Subject: Joint modules for our light robot arm

We build light robot arms for assembly cells and want to stop wiring up separate motors, gears and drives at every joint. Please design a family of four self-contained joint actuator modules, each with its drive inside: three slim and one flat. We expect to need 500 sets of four a year. This is a premium product; precision comes before price.

The slim joints carry 30 N m continuously, with peaks of 66 N m, at up to 41 rpm and without end stops. They hold 30 N m with the power off, know their angle at switch-on and have no play that can be felt. A 10 mm harness passes along the axis. One of them also measures its output torque. The other two get different settings, so fitters must be able to tell them apart from outside.

The flat joint gives 20 N m continuously at 200 rpm and 60 N m for two seconds. It can be pushed back by hand, with at most 15 arcmin of play.

Our links exist. Slim cases are 80 mm across and take twelve M3 on 74. Their outputs carry a 63 mm register with eight M3 on 54; the measuring one has 68 mm with twelve M4 on 60. The flat case takes eight M4 on 110 around a 90 mm opening, and six M4 on 114 at its back. Its output has a 54 mm register and six M4 on 41.

Length limits are 125 mm for a slim joint and 140 mm for the measuring one. The flat one stays within 140 mm across and 70 mm high. A set weighs at most 7.5 kg.

Supply is 48 V DC, which takes back braking energy, with a CAN bus. A 48 V stop line must remove motor torque even if the software hangs. The arm works indoors up to 40 °C, and grease must stay out of the harness passage.

We have CNC machining, grinding and assembly in house, and suppliers for castings, mouldings, sheet metal, printing, gears, coatings and electronics.

## Design

**Two kinds of joint, two kinds of gear**

The slim joints need high torque in 80 mm. A single 6:1 planetary stage would ask its motor for 66 / 6 = 11 N m. Even the flat joint's motor, with a 92 mm stator, gives only 31 A x 0.33 N m/A = 10.2 N m, and it does not fit. More planetary stages would add play. I choose a hollow size 17 strain wave set of 101:1, which brings the peak down to 66 / 101 = 0.65 N m at the cam before losses.

The same gear fails in the flat joint: 200 rpm x 101 is 20,200 rpm, and it would not push back freely. Direct drive fails too, as 20 N m is more than five times what that motor gives continuously. One planetary stage of 6:1 needs 3.3 N m at 1,200 rpm. With 18, 36 and 90 teeth of module 0.6, three planets space evenly.

**Fitting a slim joint into 80 mm**

The crossed roller bearing is itself 80 mm across. Inside a 3 mm housing wall it would make the body 86 mm, so its outer ring is the outside of the joint and the shoulder that the link bolts to. The link's twelve M3 pass through this ring and the gear's brim into the motor housing.

Below the gear come motor, brake, encoders and drive board. A housing reaching to the base would hide the encoder rings' radial set screws. The housing therefore ends early, and a separate sleeve slides over the rest.

The harness must not touch a shaft turning at 4,141 rpm. A stainless centre tube with a 12 mm bore turns with the output inside that shaft, and also carries the output encoder ring.

The three slim joints share housing, shaft, sleeve and base. In the measuring joint the gear's brim is sunk into the bearing ring. This lowers the shoulder from 84 to 79 mm and makes room for the long flange's skirt. The torque sensor sits on that flange.

**Motor, voltage and brake in the slim joint**

The frameless motor is 60 mm across and rated at 0.69 N m. At 41 rpm it generates 0.096 x 434 rad/s = 41.6 V. I allow 4.4 A for 30 N m, which is 0.42 N m with gear losses, and 8.5 A for 66 N m. The latter adds 8.5 x 0.55 = 4.7 V, so 46.3 V of the 48 V are used.

The spring-applied brake of 0.5 N m holds 0.5 x 101 = 50 N m at the output. Its disc floats 1 mm each way on the shaft's flats, so both faces grip.

The cam has no coupling, so everything must run true. Stator seat and front bearing seat are turned in one chucking, and the gear's pilot, on the other side, is held true to the bearing seat within 0.025 mm; the shaft's journals and cam seat are ground in one holding. A wave spring preloads the two 6805 bearings with 120 N.

**Getting 66 N m through a small hub**

Six M3 of class 12.9 on a 34 mm circle, at 3.5 kN each, grip 6 x 3,500 x 0.15 x 0.017 = 54 N m. That is too little. Six 3 mm dowels on 36 mm take the peak alone, at 66 / (6 x 0.018) = 611 N each, or 611 / (3 x 4.5) = 45 MPa on the holes, a tenth of 7075's yield strength. The output flanges, output plates and sensor plate are 7075 for these holes and threads.

**Nesting the flat joint**

An outer-rotor motor leaves its middle free. The stator is bonded onto the ring gear, and the planets run inside it. This keeps the module 61 mm high. Stacked on the gear, the motor would sit about 13 mm higher, as its coils start at 13 mm and the planet cage ends at 26 mm.

At peak each planet's needle bearing carries 2 x 10 / (3 x 0.0054) = 1,235 N, against 3,950 N static rating. The ring gear clamps the output bearing onto a lip of the housing with eight M3, 28 kN in all. A boss makes that lip 2.5 mm thick, so it sees 28,000 / (2π x 33 x 2.5) = 54 MPa in shear and 6 x 135 x 1 / 2.5² = 130 MPa in bending, where 6061 yields at about 240 MPa.

Leads from this stator have one way out: under the rotor's rim, up a channel in the housing and back over the rotor. A PA12 guard separates them from the rotor, and a stainless bridge carries their plug.

**Making 500 sets a year**

The housings need precise bores whatever the blank, so casting would save little machining and add tooling. Housings, sleeves and covers are turned and milled from 6061 bar or tube, then anodised; of these, only the flat joint's drive cover stays bare. One slim base is yellow to tell its joint apart.

The motor shaft is 42CrMo4, hardened at its main seal track. Sun and planets are 16MnCr5, hobbed, case-hardened and ground. The ring gear is broached in heat-treated 42CrMo4. The lead guard is sintered from powder, which suits its thin walls without a mould; the bridge is laser cut. Thermal pads are die cut. Gear sets, motors, brakes, encoders, sensor, bearings and seals are bought.

**Boards, leads and the stop line**

Each module has a round drive board, pressed through a soft pad against a raised pedestal in the base cover or back plate. The slim motor's leads have a service loop, so the board is plugged on while it is still 20 mm below its place. The sensor's flat cable lies in a groove along the tube and ends at a slip ring, which keeps rotation endless.

The 48 V stop line holds one transistor on for the gate drivers and another for the brake. When it opens, both lose their current whatever the controller does.

**Assembly and service**

In a slim joint the shaft enters from behind on a mandrel that holds the magnets off the stator. Rear plate and brake follow, then gear and output from above. Encoders, board, sleeve and base go on last and come off first. In the flat joint the carrier goes in, then ring gear and stator, then the whole rotor on a guide. Bonded rotors and stators are not replaceable.

**Check against the brief**

- Slim joints, 30 N m at 41 rpm: the motor needs 44 V of 48 V, so inductance and drive losses have to be worked out; gear life and temperature at 40 °C to be tested. The gear's maker must confirm 66 N m and 4,141 rpm, as standard sets of this size allow about 54 N m in repeated peaks and 3,500 rpm on average. Otherwise the joints need a high-torque set, which allows about 70 N m, and an average of at most 34 rpm at the output. 66 N m at 41 rpm: to be tested, as only 1.7 V remains for inductance and drive losses, and 8.5 A is also the motor plug's rating. If it falls short, a faster winding and a larger plug are needed.
- Holding 30 N m unpowered: met, 50 N m. A 66 N m load would slip.
- Angle at switch-on: met, with absolute encoders on motor and output. The output reading relies on the tube's press fit.
- Slim play: to be tested.
- Flat joint, 20 N m at 200 rpm: 44.4 V of 48 V and 10.5 A of the motor's 11 A rest on assumed losses, which have to be worked out, as does gear life; temperature at 40 °C to be tested. 60 N m for two seconds: to be tested for heat and torque, as the motor's 10.2 N m leaves only 2% for gear losses, and available only up to about 67 rpm. At 200 rpm it would take 1,257 W, and the 15 A inlet passes 720 W. If the torque falls short, the drive must give more than 31 A; the motor plug's pins carry 35 A.
- Flat play: 0.04 / 16.2 rad = 8.5 arcmin from the teeth; total to be measured. Pushing back by hand: to be tested.
- Lengths: met, 109.5 of 125 mm and 123 of 140 mm. Flat joint: met without a brake, 125 of 140 mm across and 61 of 70 mm high; with the brake it needs, the height is open.
- Harness passage: met, 12 mm for 10 mm.
- Link faces: diameters and screw circles are as asked. But the slim outputs' eight M3 sit 36° and 54° apart in turn, and the flat output's register stands only 0.5 mm above the boss around it. Your link drawings must show whether plate and boss have to change. The 63 and 68 mm registers still need an h7 fit.
- Torque measurement (100 N m sensor), no end stops, CAN and telling joints apart: met. A harness through the bore twists with the output, so it sets its own limit on the turns.
- Mass: met on estimate, 1.6 + 2 x 1.55 + 1.85 = 6.55 kg; to be weighed. That leaves 0.95 kg for the flat joint's brake and output encoder.
- Stop line: to be tested; its circuit works without the controller. A safe stop of the flat joint is missed: it has no brake and goes limp, so its link could fall on someone. It needs a spring-applied brake of at least 5.5 N m on its rotor, with a hand release: 5.5 x 6 = 33 N m can stop a 20 N m load, where 20 / 6 = 3.3 N m would only balance it. Even the slim joints' 0.5 N m brake is 11 mm long and only 9 mm of height is left, so whether it fits is open. A flatter brake, its seat on the rotor and the way to its hand release have to be worked out.
- Grease: seals on the shaft and its nose; to be tested.
- Cost: not costed.

Three more points are open. The flat joint reads only its motor, and one motor turn is 60° of output, so it must start within 30° of a known pose. Pushed further by hand it would start 60° wrong and could hit someone, so a safe start is missed. Its output needs an absolute encoder; room for its ring and read head, and a way for their lead past the rotor, must be found. The bonded stator opens the housing's mouth slightly, so the rear plate's play must be gauged on the first housings. No module can burn off braking energy; above 56 V the drive stops braking. In the slim joints the controller must then also cut the brake's current, or a load being lowered would drop; how far it sinks before the brake grips is to be tested. In the flat joint, without a brake, it would still drop.

The model that follows doesn't have the flat joint's brake or its output encoder yet. Both protect people near the arm, so they hold up the release of the flat joint, and with it of every set of four.

design.py (build123d, millimetres) builds the pieces and their assembly, and ends with product, the parts list, where each made piece names the folder of its shop programs. Its other words: bodies: what moves as one, the first standing still; joins: how the copies of a body hold; joints: a tree, each at 0 in the pose drawn; couples: gears, screws, belts and cables; cables: drawn only; order: each copy with the way it comes from, and how far; show: about six seconds of the product at work; stands: false if it is held, hung or bolted down; mounted: what a wall, door or bench holds; planet: wheels on a carrier; part_of: the larger machine; yearly: how many are made in a year; spec: the ratings, loads, sizes and flows of such a product; drives: what moves each axis; unit: two parts of one bought reducer or screw; tolerances: datums, sizes and fits that matter, by piece. Part 1 of 3:

FILE: design.py
"""A family of four robot joint actuator modules: a flat planetary joint (A) and three hollow strain wave joints (B, C, D)."""
import math
from typing import NamedTuple

from build123d import *

# Every round piece is drawn about its module's axis, at its height above the module's underside.


class Holes(NamedTuple):
    """Like holes that start on the face at height z and run down (way -1) or up (way 1)."""
    at: list
    z: float
    way: int
    d: float
    depth: float
    kind: str = "plain"  # plain, tapped or reamed
    through: bool = True
    sink: tuple = ()  # counterbore: diameter, depth
    fit: str = "H7"  # of a reamed hole


def polar(r, angle):
    return r * math.cos(math.radians(angle)), r * math.sin(math.radians(angle))


def spaced(count, first=0):
    return [first + k * 360 / count for k in range(count)]


def paired(count, half):
    return [a + side * half for a in spaced(count) for side in (-1, 1)]


def circle_of(r, angles):
    return [polar(r, a) for a in angles]


def beside(r, angle, side):
    """The point that lies so far along the rim's tangent from radius r at that angle."""
    return tuple(a + b for a, b in zip(polar(r, angle), polar(side, angle + 90)))


# ---------------------------------------------------------------- fits and fasteners
PILOT = 0.015  # a side, off each spigot (H7 on h7)
BOND = 0.025  # a side, for retaining compound
GRIP, SMALL_GRIP = 0.005, 0.003  # a side, on ball bearings' journals (k5) and in their seats (M6)
SMALL_SLIDE = 0.006  # a side, off the sun shaft's lower journal (f5), which slides into its bearing as the rotor is lowered
CLOSE = 0.008  # a side, off the seats that centre the strain wave gear and the centre tube
SLIDE = 0.05  # a side, in the brake disc, which floats along its flats
CUP_GRIP, PLUG_GRIP = 0.007, 0.012  # a side, on drawn needle cups (the middle of N6) and on plugs
PIN_PRESS, PLANET_PRESS = 0.02, 0.03  # off the holes that hold a hardened m6 dowel, and a planet's h6 pin
SPRING_PRESS = 0.4  # by which a preload washer is drawn higher than its gap
SLIP = 0.06  # a side, off the spigots that enter the sleeve
PITCH = {2: 0.4, 3: 0.5, 4: 0.7}
CLEAR = {2: 2.4, 3: 3.4, 4: 4.5}
SINK = {2: (4.3, 2.3), 3: (6, 3.2)}
CAP_HEAD = {2: (3.8, 1.5), 3: (5.5, 2.5)}  # ISO 4762: head, key
LOW_HEAD = {4: (7, 2.5, 2.8)}  # DIN 7984: head, key, height
TAP_RUN_OUT = 2.5  # pitches drilled past a blind thread
EDGE_BREAK = 0.25  # x 45 degrees, milled on the open holes and notches of plates and cover; it is not drawn

# ---------------------------------------------------------------- tall modules: outside
BODY_R = 40
BASE_TOP, SLEEVE_TOP, HOUSING_TOP, BAND_TOP, SHOULDER = 5, 53, 63, 68, 84
SPLINE_R, SPLINE_FOOT, SPLINE_TOP = 30, 84.5, 90
HEAD_R, FLANGE_TOP, PLATE_TOP = 31.5, 102.5, 109.5
LONG_SHOULDER, LONG_R, SKIRT_FOOT, LONG_FLANGE_TOP, SENSOR_TOP, LONG_TOP = 79, 34, 80.5, 96.5, 111, 123
BORE_R, TUBE_END_R, SPIGOT_R = 6, 8, 11
SHOULDER_CIRCLE, MOUNT_ANGLES, NOTCH_ANGLES = 37, spaced(12), paired(4, 15)
NOTCH_W, NOTCH_DEPTH = 5.8, 3.2
RADIAL_Z, RADIAL_ANGLES, RADIAL_SEAT = 49, spaced(3, 45), 37
OUTPUT_CIRCLE, OUTPUT_ANGLES, SPLINE_ANGLES, LINK_PIN_ANGLES = 27, paired(4, 18), spaced(4, 45), spaced(2, 60)
HUB_CIRCLE, HUB_ANGLES, PIN_CIRCLE, PIN_ANGLES = 17, spaced(6, 8), 18, spaced(6, 25)
LONG_CIRCLE, LONG_SCREW_ANGLES, LONG_MOUNT_ANGLES = 30, spaced(6), spaced(12, 15)
OUTPUT_SEAL_R, OUTPUT_SEAL_H = 34.5, 3

# ---------------------------------------------------------------- tall modules: inside
BARREL_R, BARREL_FOOT, WALL_FOOT = 34, 36, 59  # motor barrel
STATOR_R, STATOR_BORE_R, STACK_FOOT, STACK_TOP, END_TURNS = 30, 20, 42.5, 54.5, 3.7  # frameless motor 60 x 19.4
ROTOR_SEAT_R, ROTOR_FOOT, ROTOR_TOP, AIR_GAP, SLOTS, POLES = 15, 42, 55, 0.5, 18, 20
JOURNAL_R, BEARING_R, BEARING_H, REAR_BEARING_Z = 12.5, 18.5, 7, 34.4  # two 6805, tight on the shaft and sliding in their seats
MAIN_TRACK_R, SHAFT_SEAL_R, SHAFT_SEAL_Z, SHAFT_SEAL_H, BOSS_R, BOSS_TOP = 12, 16, 67.5, 4, 20, 72  # lip seal 24 x 32 x 4, on a track under the bearing's bore
BRIM_BORE_R, BRIM_PILOT_TOP, DIAPHRAGM_Z, FLEX_WALL, SUNK_BRIM_TOP = 30, 64.5, 65, 0.4, 66.5  # hat flexspline
FLEX_R, TEETH_R, TEETH_FOOT, FLEX_TOP, RATIO = 20.85, 21.7, 81, 89.5, 101
RACE_Z, ROLLER, SPLINE_PILOT_R = 72.8, 2.6, 24  # crossed rollers
O_RING_BORE, O_RING_CORD, O_GROOVE_W, O_GROOVE_DEPTH = 62, 1.5, 2.05, 1.15  # under the brim
SHAFT_BORE_R, SHAFT_FOOT, SHAFT_TOP, SEAT_R, FLATS = 8.25, 18.6, 98.5, 11.5, 21  # hollow motor shaft
CAM_SEAT_R, CAM_FOOT, CAM_TOP = 11, 80, 90
BRAKE_HUB_FOOT, BRAKE_HUB_TOP, BRAKE_FLOAT = 22.5, 28, 1  # the disc is free by BRAKE_FLOAT each way, so the springs clamp both its faces
BRAKE_FLATS_TOP = BRAKE_HUB_TOP + BRAKE_FLOAT
NUT_THREAD, NUT_PITCH, NUT_R, NUT_TOP, RELIEF_R, RELIEF_FOOT, RELIEF_W = 20, 1, 13.5, 94.5, 9.3, 89.8, 1.6
TRACK_R, NOSE_SEAL_R, NOSE_SEAL_Z, NOSE_SEAL_H = 9, 12, 95.5, 3  # lip seal 18 x 24 x 3 that keeps grease out of the hollow shaft
SPLINE_PILOT_TOP, RECESS_TOP, FLANGE_RING_BORE, FLANGE_RING_CORD = 92, 92.8, 46, 1  # O-ring on the circular spline
REAR_FOOT, REAR_TOP, REAR_HUB_TOP, REAR_BORE_R, REAR_SEAT, REAR_NOTCH_W, SPRING_GAP = 32, 38, 41, 14, 34, 4.4, 1.2  # rear plate
BRAKE_R, BRAKE_FOOT, BRAKE_CIRCLE, BRAKE_ANGLES, BRAKE_SEAT = 25, 21, 22.25, spaced(3, 30), 29.5  # brake
RING_FACE, RING_BACK, READ_GAP = 17, 18, 0.6  # encoder rings, set by a gauge from the brake's face and clamped by set screws
READ_HEAD_R, READ_HEAD_FOOT, READ_HEAD_T, READ_HEAD_SEAT, READ_HEAD_ANGLES = 19.5, 14.5, 1, 18.5, spaced(3, 90)
MOTOR_HUB_R, TUBE_HUB_R, SET_SCREW_LENGTH, SET_ANGLES = 14.2, 9.5, 2, (90, 270)
MOTOR_SET_Z, OUTPUT_SET_Z, SLIP_SET_Z = 20, 15.1, 8.3
TUBE_R, TUBE_FOOT, TUBE_COLLAR_R, POCKET_TOP, TUBE_PRESS = 7.5, 1.2, 9, 100, 0.02  # centre tube
STEADY_R, STEADY_Z, STEADY_H = 10.5, 1.5, 4  # 6702 in the base
CLIP_Z, CLIP_T, CLIP_GROOVE_R, CLIP_GROOVE_W = 6.5, 1, 7.15, 1.1  # circlip DIN 471 15 x 1 that keeps it in its seat, as the slip ring does in D
RIM_R, RIM_TOP, SLEEVE_BORE_R, COLLAR_FOOT = 35, 12, 38, 45  # inside of the sleeve
BASE_FLOOR, PEDESTAL_TOP, BASE_POCKET_R = 2.5, 8.1, 32  # inside of the base cover
PEDESTAL_HUB_R, PEDESTAL_BORE_R, PEDESTAL_R, POCKET_CORNER, PAD_T, PAD_GAP = 13, 15.5, 24.5, 3.5, 3, 2.3
SENSOR_HUB_R, SENSOR_PILOT_R, SENSOR_ROOM_TOP, SENSOR_PIN_ANGLES = 22, 25, 118, spaced(2, 30)  # torque sensor
SLIP_RING_R, SLIP_RING_FOOT, SLIP_RING_FACE, SLIP_RING_TOP = 14.5, 6.1, 6.9, 9.9  # its slip ring under the drive board
FLEX_ANGLE, FLEX_GROOVE_W, FLEX_GROOVE_FLOOR, FLEX_T, FLEX_SOCKET_R = 45, 3, 6.9, 0.3, 13  # its flat cable, in a groove along the centre tube
DOWEL_D, DOWEL_LENGTH, DOWEL_FOOT, SENSOR_DOWEL_FOOT = 3, 10, 97, 106  # fitted dowels, which carry the peak torque without help from friction

# ---------------------------------------------------------------- drive boards
BOARD_R, BOARD_HOLE_R, BOARD_T = 33.5, 9, 1.6
BOARD_Z = PEDESTAL_TOP + PAD_GAP
BOARD_TOP = BOARD_Z + BOARD_T
BOARD_POSTS = circle_of(28, (55, 125, 240, 327))
LEAD_R, PHASE_PITCH, PHASE_NOTCH, SENSE_NOTCH_W, NOTCH_CORNER = 27, 3, (261, 320), 5, 2.2
POWER_PITCH, POWER_PIN_HOLE = 5, 1.8
FLAT_BOARD_R, FLAT_POSTS = 38.5, circle_of(34.5, (47, 133, 236, 304))


class Socket(NamedTuple):
    """A board connector: its place, and its body along the rim, across it and high."""
    r: float
    angle: float
    size: tuple
    plug: float = 0  # how far the plug stands out of it


MOTOR_SOCKET = Socket(29, 270, (9.7, 4.4, 9.9), 6)  # Molex Micro-Fit 3.0, 3 ways
THERMISTOR_SOCKET = Socket(29.5, 218, (5.75, 4.25, 4.2), 3)  # JST GH, 2 ways
BRAKE_SOCKET = Socket(29.5, 349, (7, 4.25, 4.2), 3)  # JST GH, 3 ways
ENCODER_SOCKET = Socket(29, 33, (10.75, 4.25, 4.2), 3)  # JST GH, 6 ways
POWER_SOCKET = Socket(26.5, 90, (10.2, 5.2, 10))  # XT30
BUS_SOCKETS = [Socket(r, 22, (8.25, 4.25, 4.2)) for r in (18.5, 26.5)]  # JST GH, 4 ways
BRUSHES = Socket(12.5, 130, (7, 5, BOARD_Z - SLIP_RING_FACE))  # slip ring's brush block, 4 ways, fitted in D only
WINDOWS = [(POWER_SOCKET.r, POWER_SOCKET.angle, 13, 8), (22.5, BUS_SOCKETS[0].angle, 11.5, 16)]  # place, along the rim, across it
WINDOW_CORNER = 2
# Contacts of the flat module's two connectors: outward and along the rim from the connector's middle, pin, hole in the board
PHASE_SOCKET, PHASE_BODY_OUT = Socket(32.5, 270, (20, 8, 6)), 0.7  # entered from below, so the board plugs on as it is set down
PHASE_PINS = [(0, side, 2.4, 3.4) for side in (-6, 0, 6)] + [(3.2, side, 0.6, 1) for side in (-3, 3)]
INLET_R, INLET_H, PIN_TAIL = 5, 13, 3  # round socket under the cable hole, plugged from outside
INLET_PINS = [(out, 0, 1.4, 1.7) for out in (2, -2)] + [(out, side, 0.5, 0.8) for side in (-3, 3) for out in (1, -1)]

# ---------------------------------------------------------------- flat module: outside
FLAT_R, FLAT_TOP, BACK_TOP, CAP_R, CAP_SEAM, CAP_TOP, BEVEL = 62.5, 36.5, 41, 47.5, 49, 59.5, 1.5
BACK_CIRCLE, BACK_ANGLES, BACK_NOTCH_W, BACK_SEAT = 58.5, spaced(8, 22.5), 8, 38
BACK_MOUNTS = circle_of(57, spaced(6))
CAP_CIRCLE, CAP_ANGLES, CAP_NOTCH_W, CAP_SEAT = 44, spaced(4, 45), 6, 56.5
CABLE_HOLE, CABLE_HOLE_D = (26.5, 35), 10  # radius, angle

# ---------------------------------------------------------------- flat module: inside
OUTPUT_PROUD, OUTPUT_PILOT_R = 1.5, 27  # the output stands out of the housing's face, as the link's pilot of 54 h7
OUTPUT_FACE = -OUTPUT_PROUD
MODULE, PRESSURE_ANGLE, BACKLASH, SUN_TEETH, PLANET_TEETH = 0.6, 20, 0.02, 18, 36  # planetary stage; each gear is thinned by BACKLASH, 8.5 arcmin at the output
RING_TEETH = SUN_TEETH + 2 * PLANET_TEETH
FLAT_RATIO = 1 + RING_TEETH / SUN_TEETH
PLANET_CIRCLE, PLANET_ANGLES = MODULE * (SUN_TEETH + PLANET_TEETH) / 2, spaced(3)
PLANET_FOOT, PLANET_H, NEEDLE_R, PIN_D, PIN_FOOT, WASHER_R, WASHER_T = 10.7, 10, 6, 8, 2, 7, 1.2  # HK0810: 3950 N static against 1235 N at peak
PLANET_BORE_R = NEEDLE_R - CUP_GRIP
SUN_FOOT, SUN_TOP, RING_TEETH_FOOT, RING_TEETH_TOP = 10.2, 21.2, 10.8, 21
MAIN_BORE_R, MAIN_R, MAIN_FOOT, MAIN_TOP = 25, 33, 1.5, 9.5  # crossed roller bearing 50 x 66 x 8
CLAMP_GAP = 0.2  # ring gear and cage are its presser flanges: they bear on its rings alone, and stand so far clear of housing and carrier
LIP_BOSS_R, LIP_FOOT = 42, -1  # a boss under the housing thickens the lip that the outer ring is clamped on
DECK = MAIN_TOP - CLAMP_GAP
FLAT_FLOOR, FLAT_BORE_R, FLAT_WALL_R, FLAT_RIM_FOOT = 12, 51.5, 59, 25
RING_FLANGE_R, RING_FOOT, RING_FLANGE_TOP, RING_SCREWS, RING_SEAT = 41, 9, 12.5, circle_of(37.5, spaced(8, 22.5)), 4.4
RING_FLOOR = RING_FOOT - CLAMP_GAP
CORE_BORE_R, CORE_R, CORE_FOOT, CORE_TOP, COIL_H, FLAT_SLOTS, FLAT_POLES = 32, 46, 15, 28.5, 2, 24, 28  # outer-rotor motor, stator 92 x 13.5
YOKE_BORE_R, YOKE_R, YOKE_TOP, BELL_FOOT, BELL_TOP = 48.5, 50.5, 33.5, 31.5, 34.5
HEX, HEX_R, HEX_FOOT, HEX_TOP = 8, 4.6, 22.5, 29
SMALL_JOURNAL_R, SMALL_R, SMALL_H, SMALL_LOWER_Z, SMALL_UPPER_Z, SMALL_SPRING_GAP = 3, 6.5, 5, 4.5, 30, 0.6  # two 686: the lower is tight in the carrier, the upper on the shaft, and one washer preloads both
STUB_R, STUB_TOP, MAGNET_R, MAGNET_Z, MAGNET_H = 2.5, 36.7, 3, 37.2, 2.5
CAGE_R, CAGE_FOOT_R, CAGE_FOOT_TOP, CAGE_ROOF, CAGE_TOP, PLANET_ROOM_R = 26, 27.5, 10.4, 22.1, 26, 12.2
CAGE_SCREWS = circle_of(22, [a + 60 for a in paired(3, 9)])
BACK_FOOT, BACK_FLOOR, CAP_BORE_R, CAP_ROOM_R, CAP_CEILING, CAP_SPIGOT = 35, 38.8, 41, 39.5, 57.5, 1.5
FLAT_PEDESTAL, FLAT_PEDESTAL_R, FLAT_PAD_T, FLAT_PAD_GAP = 40.6, 28, 1.5, 1.2
FLAT_BOARD_Z = FLAT_PEDESTAL + FLAT_PAD_GAP
# The motor's leads lie in a channel of the housing behind a guard, and cross the rotor on a bridge that carries their plug
CHANNEL_W, CHANNEL_START, CHANNEL_END, CHANNEL_FLOOR, CHANNEL_CORNER = 14.4, 38, 58.5, 9, 3.5
GUARD_PLAY, GUARD_WALL, GUARD_TOE, GUARD_GAP = 0.2, 1.2, 46.5, 1
BRIDGE_W, BRIDGE_START, BRIDGE_Z, BRIDGE_T, BRIDGE_PLAY, GROOVE_TOP = 32, 29, 35, 1.9, 0.5, 39.5
BRIDGE_TOP = BRIDGE_Z + BRIDGE_T
PLUG_EAR_T, PLUG_EAR_SIDE, FLAT_LEAD_D = 2.1, 13, 2.2

# ---------------------------------------------------------------- where the modules stand: x, y, turn of the case, turn of the output
A, B, C, D = (-172, 160, -106, -106), (-76.5, 44, 48, 13), (0, 0, -148, -3), (75.5, 39, 152, -5)

# ---------------------------------------------------------------- turned outlines: (radius, height, chamfer), from the foot of the bore outward
HOUSING = [
    (STATOR_R, BARREL_FOOT, 0.5), (BARREL_R - SLIP, BARREL_FOOT, 0.5), (BARREL_R - SLIP, SLEEVE_TOP), (BODY_R, SLEEVE_TOP, 0.7),
    (BODY_R, HOUSING_TOP, 0.3), (BRIM_BORE_R - CLOSE, HOUSING_TOP), (BRIM_BORE_R - CLOSE, BRIM_PILOT_TOP, 0.4), (BOSS_R, BRIM_PILOT_TOP),
    (BOSS_R, BOSS_TOP, 0.5), (SHAFT_SEAL_R, BOSS_TOP, 0.4), (SHAFT_SEAL_R, SHAFT_SEAL_Z), (14.5, SHAFT_SEAL_Z), (14.5, SHAFT_SEAL_Z - 1),
    (17, SHAFT_SEAL_Z - 1), (17, WALL_FOOT + BEARING_H), (BEARING_R, WALL_FOOT + BEARING_H), (BEARING_R, WALL_FOOT, 0.4),
    (STATOR_R - 1, WALL_FOOT), (STATOR_R - 1, STACK_TOP), (STATOR_R, STACK_TOP)]
SLEEVE = [
    (RIM_R, BASE_TOP, 0.4), (BODY_R, BASE_TOP, 0.3), (BODY_R, SLEEVE_TOP, 0.6), (BARREL_R, SLEEVE_TOP, 0.4), (BARREL_R, COLLAR_FOOT),
    (SLEEVE_BORE_R, COLLAR_FOOT), (SLEEVE_BORE_R, RIM_TOP), (RIM_R, RIM_TOP)]
BASE_COVER = [
    (TUBE_R + 0.5, 0, 0.4), (BODY_R, 0, 0.6), (BODY_R, BASE_TOP, 0.3), (RIM_R - SLIP, BASE_TOP), (RIM_R - SLIP, PEDESTAL_TOP, 0.5),
    (PEDESTAL_BORE_R, PEDESTAL_TOP, 0.3), (PEDESTAL_BORE_R, STEADY_Z + STEADY_H - 0.3), (STEADY_R - GRIP, STEADY_Z + STEADY_H - 0.3, 0.4),
    (STEADY_R - GRIP, STEADY_Z), (9.5, STEADY_Z), (9.5, STEADY_Z - 0.4), (TUBE_R + 0.5, STEADY_Z - 0.4)]
REAR_PLATE = [  # its pilot is at full size, and has its play from the bonded stator, which opens the barrel's mouth
    (REAR_BORE_R, REAR_FOOT, 0.3), (BARREL_R - 0.1, REAR_FOOT, 0.3), (BARREL_R - 0.1, BARREL_FOOT), (STATOR_R, BARREL_FOOT),
    (STATOR_R, REAR_TOP, 0.4), (BEARING_R + 2, REAR_TOP), (BEARING_R + 2, REAR_HUB_TOP, 0.3),
    (BEARING_R, REAR_HUB_TOP, 0.4), (BEARING_R, REAR_BEARING_Z - SPRING_GAP), (REAR_BORE_R, REAR_BEARING_Z - SPRING_GAP)]
JOURNAL_TOP = WALL_FOOT + BEARING_H + 0.3
MOTOR_SHAFT = [
    (SHAFT_BORE_R, SHAFT_FOOT, 0.3), (SEAT_R - PILOT, SHAFT_FOOT, 0.4), (SEAT_R - PILOT, BRAKE_FLATS_TOP), (JOURNAL_R + GRIP, BRAKE_FLATS_TOP, 0.4),
    (JOURNAL_R + GRIP, REAR_BEARING_Z + BEARING_H), (14, REAR_BEARING_Z + BEARING_H), (14, ROTOR_FOOT), (ROTOR_SEAT_R - BOND, ROTOR_FOOT, 0.4),
    (ROTOR_SEAT_R - BOND, ROTOR_TOP), (16.5, ROTOR_TOP, 0.2), (16.5, ROTOR_TOP + 1.5, 0.2), (14, ROTOR_TOP + 1.5, 1), (14, WALL_FOOT),
    (JOURNAL_R + GRIP, WALL_FOOT), (JOURNAL_R + GRIP, JOURNAL_TOP, 0.3), (MAIN_TRACK_R, JOURNAL_TOP), (MAIN_TRACK_R, CAM_FOOT, 0.3),
    (CAM_SEAT_R - CLOSE, CAM_FOOT), (CAM_SEAT_R - CLOSE, RELIEF_FOOT, 0.4),
    (RELIEF_R, RELIEF_FOOT), (RELIEF_R, RELIEF_FOOT + RELIEF_W), (NUT_THREAD / 2, RELIEF_FOOT + RELIEF_W), (NUT_THREAD / 2, NUT_TOP, 0.6),
    (TRACK_R, NUT_TOP), (TRACK_R, SHAFT_TOP, 0.3), (SHAFT_BORE_R, SHAFT_TOP, 0.15)]
CENTRE_TUBE = [
    (BORE_R, TUBE_FOOT, 0.4), (TUBE_R - CLOSE, TUBE_FOOT, 0.4), (TUBE_R - CLOSE, SHAFT_FOOT + 1), (TUBE_R + 0.35, SHAFT_FOOT + 1), (TUBE_R + 0.35, POCKET_TOP - 1),
    (TUBE_COLLAR_R, POCKET_TOP - 1), (TUBE_COLLAR_R, POCKET_TOP), (TUBE_END_R + TUBE_PRESS, POCKET_TOP), (TUBE_END_R + TUBE_PRESS, PLATE_TOP, 0.5), (BORE_R, PLATE_TOP, 0.6)]
CLIP_GROOVE = [(CLIP_GROOVE_R, CLIP_Z), (TUBE_R, CLIP_Z), (TUBE_R, CLIP_Z + CLIP_GROOVE_W), (CLIP_GROOVE_R, CLIP_Z + CLIP_GROOVE_W)]
FLANGE_UNDERSIDE = [
    (TUBE_END_R, POCKET_TOP, 0.3), (TRACK_R + 1, POCKET_TOP), (TRACK_R + 1, NOSE_SEAL_Z + NOSE_SEAL_H), (NOSE_SEAL_R, NOSE_SEAL_Z + NOSE_SEAL_H),
    (NOSE_SEAL_R, NOSE_SEAL_Z, 0.3), (NUT_R + 1, NOSE_SEAL_Z), (NUT_R + 1, RECESS_TOP, 0.3), (SPLINE_PILOT_R, RECESS_TOP), (SPLINE_PILOT_R, SPLINE_TOP, 0.4)]
FLANGE_SPIGOT = [(SPIGOT_R - PILOT, FLANGE_TOP), (SPIGOT_R - PILOT, PLATE_TOP, 0.5), (TUBE_END_R, PLATE_TOP, 0.4)]
OUTPUT_FLANGE = FLANGE_UNDERSIDE + [(HEAD_R, SPLINE_TOP, 0.2), (HEAD_R, FLANGE_TOP, 0.4)] + FLANGE_SPIGOT
LONG_FLANGE = FLANGE_UNDERSIDE + [
    (SPLINE_R + 0.5, SPLINE_TOP), (SPLINE_R + 0.5, SKIRT_FOOT, 0.4), (LONG_R, SKIRT_FOOT, 0.6), (LONG_R, LONG_FLANGE_TOP, 0.3),
    (SENSOR_HUB_R, LONG_FLANGE_TOP), (SENSOR_HUB_R, FLANGE_TOP, 0.3)] + FLANGE_SPIGOT
OUTPUT_PLATE = [(SPIGOT_R, FLANGE_TOP, 0.4), (HEAD_R, FLANGE_TOP, 0.4), (HEAD_R, PLATE_TOP, 0.5), (SPIGOT_R, PLATE_TOP, 0.5)]
SENSOR_PLATE = [
    (BORE_R, SENSOR_ROOM_TOP, 0.5), (SENSOR_PILOT_R, SENSOR_ROOM_TOP), (SENSOR_PILOT_R, SENSOR_TOP, 0.4), (LONG_R, SENSOR_TOP),
    (LONG_R, LONG_TOP, 0.5), (BORE_R, LONG_TOP, 1)]
FLAT_HOUSING = [
    (MAIN_R - 2, LIP_FOOT, 0.3), (LIP_BOSS_R, LIP_FOOT, 0.3), (LIP_BOSS_R, 0),
    (FLAT_R, 0, 0.6), (FLAT_R, FLAT_TOP, 0.3), (FLAT_BORE_R, FLAT_TOP, 0.5), (FLAT_BORE_R, FLAT_RIM_FOOT),
    (FLAT_WALL_R, FLAT_RIM_FOOT), (FLAT_WALL_R, FLAT_FLOOR), (RING_FLANGE_R, FLAT_FLOOR, 0.4), (RING_FLANGE_R, RING_FLOOR), (MAIN_R + PILOT, RING_FLOOR, 0.3),
    (MAIN_R + PILOT, MAIN_FOOT), (MAIN_R - 2, MAIN_FOOT)]
BACK_PLATE = [
    (4.5, SMALL_UPPER_Z + SMALL_H + SMALL_SPRING_GAP), (SMALL_R, SMALL_UPPER_Z + SMALL_H + SMALL_SPRING_GAP), (SMALL_R, SMALL_UPPER_Z, 0.4),
    (10, SMALL_UPPER_Z, 0.4), (10, BACK_FOOT), (FLAT_BORE_R - PILOT, BACK_FOOT, 0.4), (FLAT_BORE_R - PILOT, FLAT_TOP), (FLAT_R, FLAT_TOP, 0.3),
    (FLAT_R, BACK_TOP, BEVEL), (CAP_BORE_R + BACK_TOP - FLAT_PEDESTAL, BACK_TOP), (CAP_BORE_R, FLAT_PEDESTAL), (6, FLAT_PEDESTAL, 0.3), (6, BACK_FLOOR), (4.5, BACK_FLOOR)]
SPACER_RING = [
    (CAP_ROOM_R, BACK_TOP - CAP_SPIGOT), (CAP_BORE_R - 0.05, BACK_TOP - CAP_SPIGOT, 0.4), (CAP_BORE_R - 0.05, BACK_TOP), (CAP_R, BACK_TOP, 0.3),
    (CAP_R, CAP_SEAM, 0.3), (CAP_BORE_R - 0.05, CAP_SEAM), (CAP_BORE_R - 0.05, CAP_SEAM + CAP_SPIGOT, 0.4), (CAP_ROOM_R, CAP_SEAM + CAP_SPIGOT)]
DRIVE_COVER = [
    (0, CAP_CEILING), (CAP_ROOM_R, CAP_CEILING), (CAP_ROOM_R, CAP_SEAM + CAP_SPIGOT + 0.5), (CAP_BORE_R, CAP_SEAM + CAP_SPIGOT + 0.5), (CAP_BORE_R, CAP_SEAM, 0.4),
    (CAP_R, CAP_SEAM, 0.3), (CAP_R, CAP_TOP, BEVEL), (0, CAP_TOP)]
RING_TIP_R = MODULE * (RING_TEETH / 2 - 1)
RING_GEAR = [
    (RING_TIP_R, RING_TEETH_FOOT), (29.5, RING_TEETH_FOOT), (29.5, MAIN_TOP), (MAIN_R + 0.3, MAIN_TOP), (MAIN_R + 0.3, RING_FOOT, 0.2),
    (RING_FLANGE_R - PILOT, RING_FOOT, 0.4), (RING_FLANGE_R - PILOT, RING_FLANGE_TOP, 0.3),
    (CORE_BORE_R + 1.5, RING_FLANGE_TOP), (CORE_BORE_R + 1.5, CORE_FOOT), (CORE_BORE_R - BOND, CORE_FOOT), (CORE_BORE_R - BOND, CORE_TOP, 0.4),
    (28.75, CORE_TOP, 0.3), (28.75, RING_TEETH_TOP), (RING_TIP_R, RING_TEETH_TOP)]
SUN_TIP_R, PLANET_TIP_R = MODULE * (SUN_TEETH / 2 + 1), MODULE * (PLANET_TEETH / 2 + 1)
SUN_SHAFT = [
    (0, SMALL_LOWER_Z), (SMALL_JOURNAL_R - SMALL_SLIDE, SMALL_LOWER_Z, 0.4), (SMALL_JOURNAL_R - SMALL_SLIDE, SMALL_LOWER_Z + SMALL_H), (3.9, SMALL_LOWER_Z + SMALL_H),
    (3.9, SUN_FOOT), (SUN_TIP_R, SUN_FOOT, 0.3), (SUN_TIP_R, SUN_TOP, 0.3), (HEX_R, SUN_TOP), (HEX_R, HEX_TOP, 0.4), (3.9, HEX_TOP), (3.9, SMALL_UPPER_Z), (SMALL_JOURNAL_R + SMALL_GRIP, SMALL_UPPER_Z),
    (SMALL_JOURNAL_R + SMALL_GRIP, SMALL_UPPER_Z + SMALL_H, 0.3), (STUB_R - BOND, SMALL_UPPER_Z + SMALL_H), (STUB_R - BOND, STUB_TOP, 0.3), (0, STUB_TOP)]
PLANET = [
    (PLANET_BORE_R, PLANET_FOOT, 0.3), (PLANET_TIP_R, PLANET_FOOT, 0.3), (PLANET_TIP_R, PLANET_FOOT + PLANET_H, 0.3), (PLANET_BORE_R, PLANET_FOOT + PLANET_H, 0.3)]
CARRIER_FLANGE = [
    (0, OUTPUT_FACE), (OUTPUT_PILOT_R, OUTPUT_FACE, 0.3), (OUTPUT_PILOT_R, MAIN_FOOT), (MAIN_BORE_R - PILOT, MAIN_FOOT), (MAIN_BORE_R - PILOT, DECK, 0.4),
    (SMALL_R - GRIP, DECK, 0.3), (SMALL_R - GRIP, SMALL_LOWER_Z), (5.5, SMALL_LOWER_Z), (5.5, SMALL_LOWER_Z - 0.7), (0, SMALL_LOWER_Z - 0.7)]
CAGE = [(9, MAIN_TOP), (CAGE_FOOT_R, MAIN_TOP), (CAGE_FOOT_R, CAGE_FOOT_TOP), (CAGE_R, CAGE_FOOT_TOP), (CAGE_R, CAGE_TOP, 0.4), (9, CAGE_TOP, 0.3)]
ROTOR_BELL = [
    (HEX / 2, HEX_FOOT), (8, HEX_FOOT, 0.4), (8, HEX_TOP - 2), (14, HEX_TOP - 2, 0.5), (14, BELL_FOOT), (YOKE_BORE_R - BOND, BELL_FOOT, 0.4),
    (YOKE_BORE_R - BOND, YOKE_TOP), (YOKE_R, YOKE_TOP), (YOKE_R, BELL_TOP, 0.2), (11, BELL_TOP, 0.4), (11, HEX_TOP), (HEX / 2, HEX_TOP)]
MAGNET_HOLDER = [
    (STUB_R, SMALL_UPPER_Z + SMALL_H, 0.2), (4, SMALL_UPPER_Z + SMALL_H, 0.2), (4, MAGNET_Z + MAGNET_H, 0.2), (MAGNET_R + BOND, MAGNET_Z + MAGNET_H, 0.2),
    (MAGNET_R + BOND, MAGNET_Z), (STUB_R, MAGNET_Z)]

# ---------------------------------------------------------------- holes
NOTCH_SCREWS, MOUNTS = circle_of(SHOULDER_CIRCLE, NOTCH_ANGLES), circle_of(SHOULDER_CIRCLE, MOUNT_ANGLES)
REAR_CIRCLE, REAR_ANGLES = 32, spaced(4, 75)
REAR_SCREWS, BASE_SCREWS = circle_of(REAR_CIRCLE, REAR_ANGLES), circle_of(37, spaced(4, 45))
BRAKE_SCREWS, READ_HEAD_SCREWS = circle_of(BRAKE_CIRCLE, BRAKE_ANGLES), circle_of(BRAKE_CIRCLE, READ_HEAD_ANGLES)
OUTPUT_SCREWS, SPLINE_SCREWS = circle_of(OUTPUT_CIRCLE, OUTPUT_ANGLES), circle_of(OUTPUT_CIRCLE, SPLINE_ANGLES)
HUB_SCREWS, HUB_PINS, SENSOR_PINS = circle_of(HUB_CIRCLE, HUB_ANGLES), circle_of(PIN_CIRCLE, PIN_ANGLES), circle_of(LONG_CIRCLE, SENSOR_PIN_ANGLES)
SENSOR_SCREWS, BACK_SCREWS, CAP_SCREWS = circle_of(LONG_CIRCLE, LONG_SCREW_ANGLES), circle_of(BACK_CIRCLE, BACK_ANGLES), circle_of(CAP_CIRCLE, CAP_ANGLES)
PLANET_PINS = circle_of(PLANET_CIRCLE, PLANET_ANGLES)
BRIDGE_SCREWS = [beside(54.5, PHASE_SOCKET.angle, side) for side in (-12, 12)]
PLUG_SCREWS = [beside(PHASE_SOCKET.r, PHASE_SOCKET.angle, side) for side in (-PLUG_EAR_SIDE, PLUG_EAR_SIDE)]

HOUSING_HOLES = [
    Holes(NOTCH_SCREWS, HOUSING_TOP, -1, CLEAR[3], HOUSING_TOP - SLEEVE_TOP),
    Holes(MOUNTS, HOUSING_TOP, -1, 3, 6.5, "tapped", False),
    Holes(REAR_SCREWS, BARREL_FOOT, 1, 2, 5, "tapped", False)]
SLEEVE_HOLES = [Holes(BASE_SCREWS, BASE_TOP, 1, 2, 4.2, "tapped", False)]
BASE_HOLES = [Holes(BASE_SCREWS, 0, 1, CLEAR[2], BASE_TOP, sink=SINK[2])]
REAR_HOLES = [
    Holes(REAR_SCREWS, REAR_SEAT, 1, CLEAR[2], BARREL_FOOT - REAR_SEAT),
    Holes(BRAKE_SCREWS + BOARD_POSTS, REAR_FOOT, 1, 2, REAR_TOP - REAR_FOOT, "tapped")]
FLANGE_HUB_HOLES = [Holes(HUB_SCREWS, FLANGE_TOP, -1, 3, 7, "tapped", False), Holes(HUB_PINS, FLANGE_TOP, -1, DOWEL_D - PIN_PRESS, FLANGE_TOP - DOWEL_FOOT, "reamed", False)]
FLANGE_HOLES = [Holes(OUTPUT_SCREWS, FLANGE_TOP, -1, CLEAR[3], FLANGE_TOP - SPLINE_TOP, sink=SINK[3])] + FLANGE_HUB_HOLES
LONG_FLANGE_HOLES = [Holes(OUTPUT_SCREWS, LONG_FLANGE_TOP, -1, CLEAR[3], LONG_FLANGE_TOP - SPLINE_TOP, sink=SINK[3])] + FLANGE_HUB_HOLES
PLATE_HOLES = [
    Holes(HUB_SCREWS, PLATE_TOP, -1, CLEAR[3], PLATE_TOP - FLANGE_TOP, sink=SINK[3]),
    Holes(OUTPUT_SCREWS, PLATE_TOP, -1, 3, PLATE_TOP - FLANGE_TOP, "tapped"),
    Holes(HUB_PINS + circle_of(OUTPUT_CIRCLE, LINK_PIN_ANGLES), PLATE_TOP, -1, DOWEL_D, PLATE_TOP - FLANGE_TOP, "reamed")]
SENSOR_PLATE_HOLES = [
    Holes(SENSOR_SCREWS, LONG_TOP, -1, CLEAR[3], LONG_TOP - SENSOR_TOP, sink=SINK[3]),
    Holes(circle_of(LONG_CIRCLE, LONG_MOUNT_ANGLES), LONG_TOP, -1, 4, 8, "tapped", False),
    Holes(SENSOR_PINS, SENSOR_TOP, 1, DOWEL_D - PIN_PRESS, SENSOR_DOWEL_FOOT + DOWEL_LENGTH - SENSOR_TOP, "reamed", False)]
FLAT_HOUSING_HOLES = [
    Holes(BACK_SCREWS + BACK_MOUNTS, FLAT_TOP, -1, 4, 8, "tapped", False),
    Holes(BRIDGE_SCREWS, BRIDGE_Z, -1, 2, 5.5, "tapped", False),
    Holes(circle_of(55, spaced(8, 22.5)), 0, 1, 4, 8, "tapped", False),  # for the link
    Holes(circle_of(55, spaced(2)), 0, 1, 4, 6, "reamed", False),  # for the link's dowels
    Holes(RING_SCREWS, LIP_FOOT, 1, CLEAR[3], RING_FLOOR - LIP_FOOT, sink=(SINK[3][0], RING_SEAT - LIP_FOOT))]
BRIDGE_HOLES = [Holes(BRIDGE_SCREWS, BRIDGE_TOP, -1, CLEAR[2], BRIDGE_T), Holes(PLUG_SCREWS, BRIDGE_TOP, -1, 2, BRIDGE_T, "tapped")]
BACK_HOLES = [
    Holes(BACK_SCREWS, BACK_SEAT, -1, CLEAR[4], BACK_SEAT - FLAT_TOP),
    Holes(BACK_MOUNTS, BACK_TOP, -1, 4.3, BACK_TOP - FLAT_TOP),
    Holes(CAP_SCREWS, BACK_TOP, -1, 3, BACK_TOP - BACK_FOOT, "tapped"),
    Holes(FLAT_POSTS, BACK_FLOOR, -1, 2, BACK_FLOOR - BACK_FOOT, "tapped")]
SPACER_HOLES = [Holes(CAP_SCREWS, CAP_SEAM, -1, CLEAR[3], CAP_SEAM - BACK_TOP)]
COVER_HOLES = [Holes(CAP_SCREWS, CAP_SEAT, -1, CLEAR[3], CAP_SEAT - CAP_SEAM), Holes([polar(*CABLE_HOLE)], CAP_TOP, -1, CABLE_HOLE_D, CAP_TOP - CAP_CEILING)]
RING_HOLES = [Holes(RING_SCREWS, RING_FOOT, 1, 3, RING_FLANGE_TOP - RING_FOOT, "tapped")]
CARRIER_HOLES = [
    Holes(PLANET_PINS, DECK, -1, PIN_D - PLANET_PRESS, DECK - PIN_FOOT, "reamed", False, fit="H6"),  # they still grip the pins when the carrier is hot
    Holes(CAGE_SCREWS, DECK, -1, 3, 7.3, "tapped", False),
    Holes(circle_of(20.5, spaced(6, 30)), OUTPUT_FACE, 1, 4, 7.5, "tapped", False),  # for the link
    Holes(circle_of(22, spaced(3, 15)), OUTPUT_FACE, 1, 4, 6, "reamed", False)]  # for the link's dowels
CAGE_HOLES = [
    Holes(PLANET_PINS, CAGE_TOP, -1, PIN_D, CAGE_TOP - CAGE_ROOF, "reamed"),
    Holes(CAGE_SCREWS, CAGE_TOP, -1, CLEAR[3], CAGE_TOP - MAIN_TOP, sink=SINK[3])]
BELL_HOLES = [Holes(circle_of(30, spaced(6)), BELL_TOP, -1, 18, BELL_TOP - BELL_FOOT)]
INNER_RING_THREADS = Holes(OUTPUT_SCREWS + SPLINE_SCREWS, SPLINE_FOOT, -1, 3, 9, "tapped")
OUTER_RING_THREADS = Holes(NOTCH_SCREWS, BAND_TOP, 1, 3, 10, "tapped")
SHORT_RING_THREADS = Holes(NOTCH_SCREWS, SUNK_BRIM_TOP, 1, 3, 7.5, "tapped")
BRAKE_THREADS = Holes(READ_HEAD_SCREWS, BRAKE_FOOT, 1, 2, 4.5, "tapped")
SENSOR_THREADS = Holes(SENSOR_SCREWS, SENSOR_TOP, -1, 3, 9, "tapped")
POST_THREAD = Holes([(0, 0)], BOARD_TOP, 1, 2, 6, "tapped")
POST_STUD = 4


# ---------------------------------------------------------------- sketches and features
def corners(outline):
    """The outline's points, with each chamfer laid in."""
    points = []
    for k, (r, z, *chamfer_size) in enumerate(outline):
        if not chamfer_size:
            points.append((r, z))
            continue
        for r1, z1, *_ in (outline[k - 1], outline[(k + 1) % len(outline)]):
            share = chamfer_size[0] / math.hypot(r1 - r, z1 - z)
            points.append((r + (r1 - r) * share, z + (z1 - z) * share))
    return points


def half_section(outline):
    with BuildSketch(Plane.XZ) as sketch:
        with BuildLine():
            Polyline(*corners(outline), close=True)
        make_face()
    return sketch.sketch


def ring(r0, r1, z0, z1, edge=0.25):
    return [(r0, z0, edge), (r1, z0, edge), (r1, z1, edge), (r0, z1, edge)]


def drill(*groups):
    for g in groups:
        steps = [(g.d, g.depth)] + ([g.sink] if g.sink else [])
        if not g.through and g.kind == "tapped":
            steps.append((g.d - PITCH[g.d], g.depth + TAP_RUN_OUT * PITCH[g.d]))
        if not g.through and g.kind == "reamed":
            steps.append((round(g.d) - 0.2, g.depth + 0.6))
        for d, depth in steps:
            with Locations(*[(x, y, g.z + g.way * depth / 2) for x, y in g.at]):
                Cylinder(d / 2, depth, mode=Mode.SUBTRACT)


def notches(r, angles, width, z, length=12):
    """Round-ended slots that run outward from radius r."""
    with BuildSketch(Plane.XY.offset(z)) as sketch:
        for a in angles:
            with Locations(polar(r + length / 2, a)):
                SlotCenterToCenter(length, width, rotation=a)
    return sketch.sketch


def dowel_slots(r, angles, z, length=0.6):
    return notches(r - length / 2, angles, DOWEL_D, z, length)


def window(r, angle, along, across, corner, z):
    with BuildSketch(Plane.XY.offset(z)) as sketch:
        with Locations(polar(r, angle)):
            RectangleRounded(across, along, corner, rotation=angle)
    return sketch.sketch


def lead_way(r0, r1, width, z):
    """A slot on the side where the flat motor's leads run."""
    return window((r0 + r1) / 2, PHASE_SOCKET.angle, width, r1 - r0, CHANNEL_CORNER, z)


def lead_channel():
    return lead_way(CHANNEL_START, CHANNEL_END, CHANNEL_W, CHANNEL_FLOOR)


def bridge_room(z):
    return lead_way(BRIDGE_START - BRIDGE_PLAY, CHANNEL_END, BRIDGE_W + 2 * BRIDGE_PLAY, z)


def bridge_outline():
    with BuildSketch(Plane.XY.offset(BRIDGE_Z)) as sketch:
        with Locations(Rot(0, 0, PHASE_SOCKET.angle)):
            with Locations((BRIDGE_START, 0)):
                RectangleRounded(CHANNEL_END - BRIDGE_PLAY - BRIDGE_START, BRIDGE_W, CHANNEL_CORNER, align=(Align.MIN, Align.CENTER))
            with Locations((FLAT_BORE_R - GUARD_PLAY, 0)):
                RectangleRounded(CHANNEL_W, CHANNEL_W + 1, 0.5, align=(Align.MIN, Align.CENTER), mode=Mode.SUBTRACT)
    return sketch.sketch


def board_pocket(r, pedestal_r, z):
    """Room under a drive board; the hub and the heat pedestal under the transistors stay."""
    with BuildSketch(Plane.XY.offset(z)) as sketch:
        Circle(pedestal_r)
        Rectangle(2 * r, r, align=(Align.CENTER, Align.MAX), mode=Mode.INTERSECT)
        Circle(PEDESTAL_HUB_R)
        fillet([v for v in sketch.vertices() if abs(v.Y) < 1e-6], POCKET_CORNER)
        pedestal = sketch.sketch_local
        Circle(r)
        add(pedestal, mode=Mode.SUBTRACT)
    return sketch.sketch


def pad_outline(r0, r1):
    with BuildSketch() as sketch:
        Circle(r1)
        Circle(r0, mode=Mode.SUBTRACT)
        with Locations((0, -2)):
            Rectangle(3 * r1, r1, align=(Align.CENTER, Align.MAX), mode=Mode.INTERSECT)
        fillet([v for v in sketch.vertices() if abs(v.Y + 2) < 1e-6], 2)
    return sketch.sketch


def contacts(r, angle, pins):
    """Place, pin and board hole of each contact of a connector."""
    return [(beside(r + out, angle, side), d, hole) for out, side, d, hole in pins]


def flatted(r, across, z):
    with BuildSketch(Plane.XY.offset(z)) as sketch:
        Circle(r)
        Rectangle(across, 3 * r, mode=Mode.INTERSECT)
    return sketch.sketch


def hexagon(across, z):
    with BuildSketch(Plane.XY.offset(z)) as sketch:
        RegularPolygon(across / 2, 6, major_radius=False)
    return sketch.sketch


def flank(teeth, r, thinned):
    """Half the angle that an involute tooth takes at radius r."""
    pitch_r, alpha = MODULE * teeth / 2, math.radians(PRESSURE_ANGLE)
    roll = math.acos(min(1, pitch_r * math.cos(alpha) / r))
    return math.degrees((math.pi * MODULE / 2 - thinned) / (2 * pitch_r) + math.tan(alpha) - alpha - math.tan(roll) + roll)


def toothed(teeth, root, tip, thinned, z, first=0):
    start = max(root, MODULE * teeth / 2 * math.cos(math.radians(PRESSURE_ANGLE)))
    radii = (start, (start + tip) / 2, tip)
    edges = []
    for a in spaced(teeth, first):
        rising, falling = ([polar(r, a + side * flank(teeth, r, thinned)) for r in radii] for side in (-1, 1))
        foot = flank(teeth, start, thinned)
        edges += [Edge.make_three_point_arc(*rising), Edge.make_three_point_arc(*falling),
                  Edge.make_three_point_arc(rising[-1], polar(tip, a), falling[-1]),
                  Edge.make_three_point_arc(polar(root, a + foot), polar(root, a + 180 / teeth), polar(root, a + 360 / teeth - foot))]
        if start > root:
            edges += [Edge.make_line(polar(root, a + side * foot), polar(start, a + side * foot)) for side in (-1, 1)]
    return Pos(0, 0, z) * Face(Wire.combine(edges)[0])


def tooth_gaps(teeth, z):
    tip = MODULE * (teeth / 2 + 1)
    return Pos(0, 0, z) * Face(Wire.make_circle(tip + 1)) - toothed(teeth, tip - 2.25 * MODULE, tip + 0.05, BACKLASH, z)


def ring_gaps(z):
    return toothed(RING_TEETH, RING_TIP_R - 0.05, RING_TIP_R + 2.25 * MODULE, -BACKLASH, z, 180 / RING_TEETH)


def o_ring_groove():
    with BuildSketch(Plane.XY.offset(HOUSING_TOP)) as sketch:
        Circle(O_RING_BORE / 2 + O_GROOVE_W)
        Circle(O_RING_BORE / 2, mode=Mode.SUBTRACT)
    return sketch.sketch


def radial_planes(r, z=RADIAL_Z, angles=RADIAL_ANGLES):
    return [Plane(origin=(*polar(r, a), z), z_dir=(*polar(1, a), 0)) for a in angles]


def set_screw_holes(bore_r, hub_r, z):
    with Locations(*radial_planes(hub_r, z, SET_ANGLES)):
        Hole(1, hub_r - bore_r + 0.5)


def housing_notches():
    return notches(SHOULDER_CIRCLE, NOTCH_ANGLES, NOTCH_W, SLEEVE_TOP)


def rear_notches():
    with BuildSketch(Plane.XY.offset(REAR_FOOT)) as loops:
        Circle(BARREL_R + 5)
        Circle(BRAKE_R, mode=Mode.SUBTRACT)
        Polygon((0, 0), *circle_of(2 * BARREL_R, PHASE_NOTCH), align=None, mode=Mode.INTERSECT)
        fillet(loops.vertices(), NOTCH_CORNER)
    return [loops.sketch, notches(LEAD_R, [THERMISTOR_SOCKET.angle], SENSE_NOTCH_W, REAR_FOOT)]


def base_windows():
    return [window(*w, WINDOW_CORNER, 0) for w in WINDOWS]


def flex_groove():
    """Seen from the side: x is the height on the tube."""
    with BuildSketch() as sketch:
        SlotCenterPoint(((SLIP_SET_Z + PLATE_TOP + FLEX_GROOVE_W) / 2, 0), (SLIP_SET_Z, 0), FLEX_GROOVE_W)
    return sketch.sketch


# ---------------------------------------------------------------- made pieces of the tall modules
def make_motor_housing():
    with BuildPart() as part:
        revolve(half_section(HOUSING), Axis.Z)
        extrude(housing_notches(), NOTCH_DEPTH, mode=Mode.SUBTRACT)
        extrude(o_ring_groove(), -O_GROOVE_DEPTH, mode=Mode.SUBTRACT)
        drill(*HOUSING_HOLES)
        with Locations(*radial_planes(BARREL_R)):
            Hole(1, BARREL_R - STATOR_R + 0.5)
    return part.part


def make_sleeve():
    with BuildPart() as part:
        revolve(half_section(SLEEVE), Axis.Z)
        drill(*SLEEVE_HOLES)
        with Locations(*radial_planes(BODY_R)):
            CounterBoreHole(CLEAR[2] / 2, SINK[2][0] / 2, BODY_R - RADIAL_SEAT, BODY_R - BARREL_R + 0.5)
    return part.part


def make_base_cover():
    with BuildPart() as part:
        revolve(half_section(BASE_COVER), Axis.Z)
        extrude(board_pocket(BASE_POCKET_R, PEDESTAL_R, BASE_FLOOR), PEDESTAL_TOP - BASE_FLOOR, mode=Mode.SUBTRACT)
        for opening in base_windows():
            extrude(opening, BASE_FLOOR, mode=Mode.SUBTRACT)
        drill(*BASE_HOLES)
    return part.part


def make_rear_plate():
    with BuildPart() as part:
        revolve(half_section(REAR_PLATE), Axis.Z)
        for notch in rear_notches():
            extrude(notch, REAR_TOP - REAR_FOOT, mode=Mode.SUBTRACT)
        extrude(notches(REAR_CIRCLE, REAR_ANGLES, REAR_NOTCH_W, REAR_FOOT), REAR_SEAT - REAR_FOOT, mode=Mode.SUBTRACT)
        drill(*REAR_HOLES)
    return part.part


def make_motor_shaft():
    with BuildPart() as part:
        revolve(half_section(MOTOR_SHAFT), Axis.Z)
        for z0, z1 in ((SHAFT_FOOT, BRAKE_FLATS_TOP), (CAM_FOOT, RELIEF_FOOT)):
            with Locations((0, 0, (z0 + z1) / 2)), PolarLocations(FLATS / 2 + 1 - PILOT, 2):
                Box(2, 2 * SEAT_R, z1 - z0, mode=Mode.SUBTRACT)
    return part.part

def make_centre_tube():
    with BuildPart() as part:
        revolve(half_section(CENTRE_TUBE), Axis.Z)
        revolve(half_section(CLIP_GROOVE), Axis.Z, mode=Mode.SUBTRACT)
    return part.part


def make_sensor_tube():
    with BuildPart() as part:
        revolve(half_section(CENTRE_TUBE), Axis.Z)
        with BuildSketch(Plane((FLEX_GROOVE_FLOOR, 0, 0), x_dir=(0, 0, 1), z_dir=(1, 0, 0))):
            add(flex_groove())
        extrude(amount=TUBE_COLLAR_R - FLEX_GROOVE_FLOOR, mode=Mode.SUBTRACT)
    return part.part


def make_output_flange():
    with BuildPart() as part:
        revolve(half_section(OUTPUT_FLANGE), Axis.Z)
        drill(*FLANGE_HOLES)
    return part.part


def make_long_flange():
    with BuildPart() as part:
        revolve(half_section(LONG_FLANGE), Axis.Z)
        drill(*LONG_FLANGE_HOLES)
    return part.part


def make_output_plate():
    with BuildPart() as part:
        revolve(half_section(OUTPUT_PLATE), Axis.Z)
        drill(*PLATE_HOLES)
    return part.part


def make_sensor_plate():
    with BuildPart() as part:
        revolve(half_section(SENSOR_PLATE), Axis.Z)
        drill(*SENSOR_PLATE_HOLES)
    return part.part


def make_thermal_pad():
    with BuildPart() as part:
        extrude(pad_outline(PEDESTAL_BORE_R, PEDESTAL_R), PAD_T)
    return part.part


def make_ring_drive_board():
    with BuildPart() as part:
        with BuildSketch():
            Circle(BOARD_R)
            Circle(BOARD_HOLE_R, mode=Mode.SUBTRACT)
            with Locations(*BOARD_POSTS):
                Circle(1.1, mode=Mode.SUBTRACT)
            with Locations(polar(POWER_SOCKET.r, POWER_SOCKET.angle)), GridLocations(POWER_PITCH, 0, 2, 1):
                Circle(POWER_PIN_HOLE / 2, mode=Mode.SUBTRACT)
        extrude(amount=BOARD_T)
    return part.part


# ---------------------------------------------------------------- made pieces of the flat module
def make_disc_drive_board():
    with BuildPart() as part:
        with BuildSketch():
            Circle(FLAT_BOARD_R)
            with Locations(*FLAT_POSTS):
                Circle(1.1, mode=Mode.SUBTRACT)
            for at, _, hole in contacts(*PHASE_SOCKET[:2], PHASE_PINS) + contacts(*CABLE_HOLE, INLET_PINS):
                with Locations(at):
                    Circle(hole / 2, mode=Mode.SUBTRACT)
        extrude(amount=BOARD_T)
    return part.part


def make_flat_thermal_pad():
    with BuildPart() as part:
        extrude(pad_outline(PEDESTAL_HUB_R, FLAT_PEDESTAL_R), FLAT_PAD_T)
    return part.part


def make_flat_housing():
    with BuildPart() as part:
        revolve(half_section(FLAT_HOUSING), Axis.Z)
        extrude(lead_channel(), FLAT_TOP - CHANNEL_FLOOR, mode=Mode.SUBTRACT)
        extrude(bridge_room(BRIDGE_Z), FLAT_TOP - BRIDGE_Z, mode=Mode.SUBTRACT)
        drill(*FLAT_HOUSING_HOLES)
    return part.part


def make_lead_guard():
    """A duct between the leads and the rotor: a roof under the rotor's rim, a wall beside it, and two cheeks."""
    roof, back, width = CORE_FOOT - GUARD_GAP, CHANNEL_END - CHANNEL_CORNER, CHANNEL_W - 2 * GUARD_PLAY
    wall, top = FLAT_BORE_R + GUARD_WALL, GROOVE_TOP - GUARD_PLAY
    side = Plane.XZ.rotated((0, 0, PHASE_SOCKET.angle))
    with BuildPart() as part:
        with BuildSketch(side):
            Polygon((GUARD_TOE, CHANNEL_FLOOR), (back, CHANNEL_FLOOR), (back, top), (FLAT_BORE_R, top), (FLAT_BORE_R, roof), (GUARD_TOE, roof), align=None)
        extrude(amount=width / 2, both=True)
        with BuildSketch(side):
            Polygon((GUARD_TOE, CHANNEL_FLOOR), (back, CHANNEL_FLOOR), (back, top), (FLAT_BORE_R, top), (FLAT_BORE_R, BRIDGE_Z), (wall, BRIDGE_Z),
                    (wall, roof - GUARD_WALL), (GUARD_TOE, roof - GUARD_WALL), align=None)
        extrude(amount=width / 2 - GUARD_WALL, both=True, mode=Mode.SUBTRACT)
    return part.part


def make_lead_bridge():
    with BuildPart() as part:
        extrude(bridge_outline(), BRIDGE_T)
        drill(*BRIDGE_HOLES)
    return part.part


def make_back_plate():
    with BuildPart() as part:
        revolve(half_section(BACK_PLATE), Axis.Z)
        extrude(board_pocket(CAP_BORE_R, FLAT_PEDESTAL_R, BACK_FLOOR), BACK_TOP - BACK_FLOOR, mode=Mode.SUBTRACT)
        extrude(notches(BACK_CIRCLE, BACK_ANGLES, BACK_NOTCH_W, BACK_SEAT), BACK_TOP - BACK_SEAT, mode=Mode.SUBTRACT)
        extrude(bridge_room(BACK_FOOT), GROOVE_TOP - BACK_FOOT, mode=Mode.SUBTRACT)
        drill(*BACK_HOLES)
    return part.part


def make_spacer_ring():
    with BuildPart() as part:
        revolve(half_section(SPACER_RING), Axis.Z)
        drill(*SPACER_HOLES)
    return part.part


def make_drive_cover():
    with BuildPart() as part:
        revolve(half_section(DRIVE_COVER), Axis.Z)
        extrude(notches(CAP_CIRCLE, CAP_ANGLES, CAP_NOTCH_W, CAP_SEAT), CAP_TOP - CAP_SEAT, mode=Mode.SUBTRACT)
        drill(*COVER_HOLES)
    return part.part


def make_ring_gear():
    with BuildPart() as part:
        revolve(half_section(RING_GEAR), Axis.Z)
        extrude(ring_gaps(RING_TEETH_FOOT), RING_TEETH_TOP - RING_TEETH_FOOT, dir=(0, 0, 1), mode=Mode.SUBTRACT)
        drill(*RING_HOLES)
    return part.part


def make_sun_shaft():
    with BuildPart() as part:
        revolve(half_section(SUN_SHAFT), Axis.Z)
        extrude(tooth_gaps(SUN_TEETH, SUN_FOOT), SUN_TOP - SUN_FOOT, dir=(0, 0, 1), mode=Mode.SUBTRACT)
        with Locations((0, 0, (HEX_FOOT + HEX_TOP) / 2)), PolarLocations(HEX / 2 + 1 - PILOT, 6, 30):
            Box(2, HEX, HEX_TOP - HEX_FOOT, mode=Mode.SUBTRACT)
    return part.part


def make_planet_gear():
    with BuildPart() as part:
        revolve(half_section(PLANET), Axis.Z)
        extrude(tooth_gaps(PLANET_TEETH, PLANET_FOOT), PLANET_H, dir=(0, 0, 1), mode=Mode.SUBTRACT)
    return part.part


def make_carrier_flange():
    with BuildPart() as part:
        revolve(half_section(CARRIER_FLANGE), Axis.Z)
        drill(*CARRIER_HOLES)
    return part.part


def make_planet_cage():
    with BuildPart() as part:
        revolve(half_section(CAGE), Axis.Z)
        extrude(notches(PLANET_CIRCLE, PLANET_ANGLES, 2 * PLANET_ROOM_R, MAIN_TOP), CAGE_ROOF - MAIN_TOP, mode=Mode.SUBTRACT)
        drill(*CAGE_HOLES)
    return part.part


def make_rotor_bell():
    with BuildPart() as part:
        revolve(half_section(ROTOR_BELL), Axis.Z)
        extrude(hexagon(HEX + 0.02, HEX_FOOT), HEX_TOP - HEX_FOOT, mode=Mode.SUBTRACT)
        drill(*BELL_HOLES)
    return part.part


def make_magnet_holder():
    with BuildPart() as part:
        revolve(half_section(MAGNET_HOLDER), Axis.Z)
    return part.part
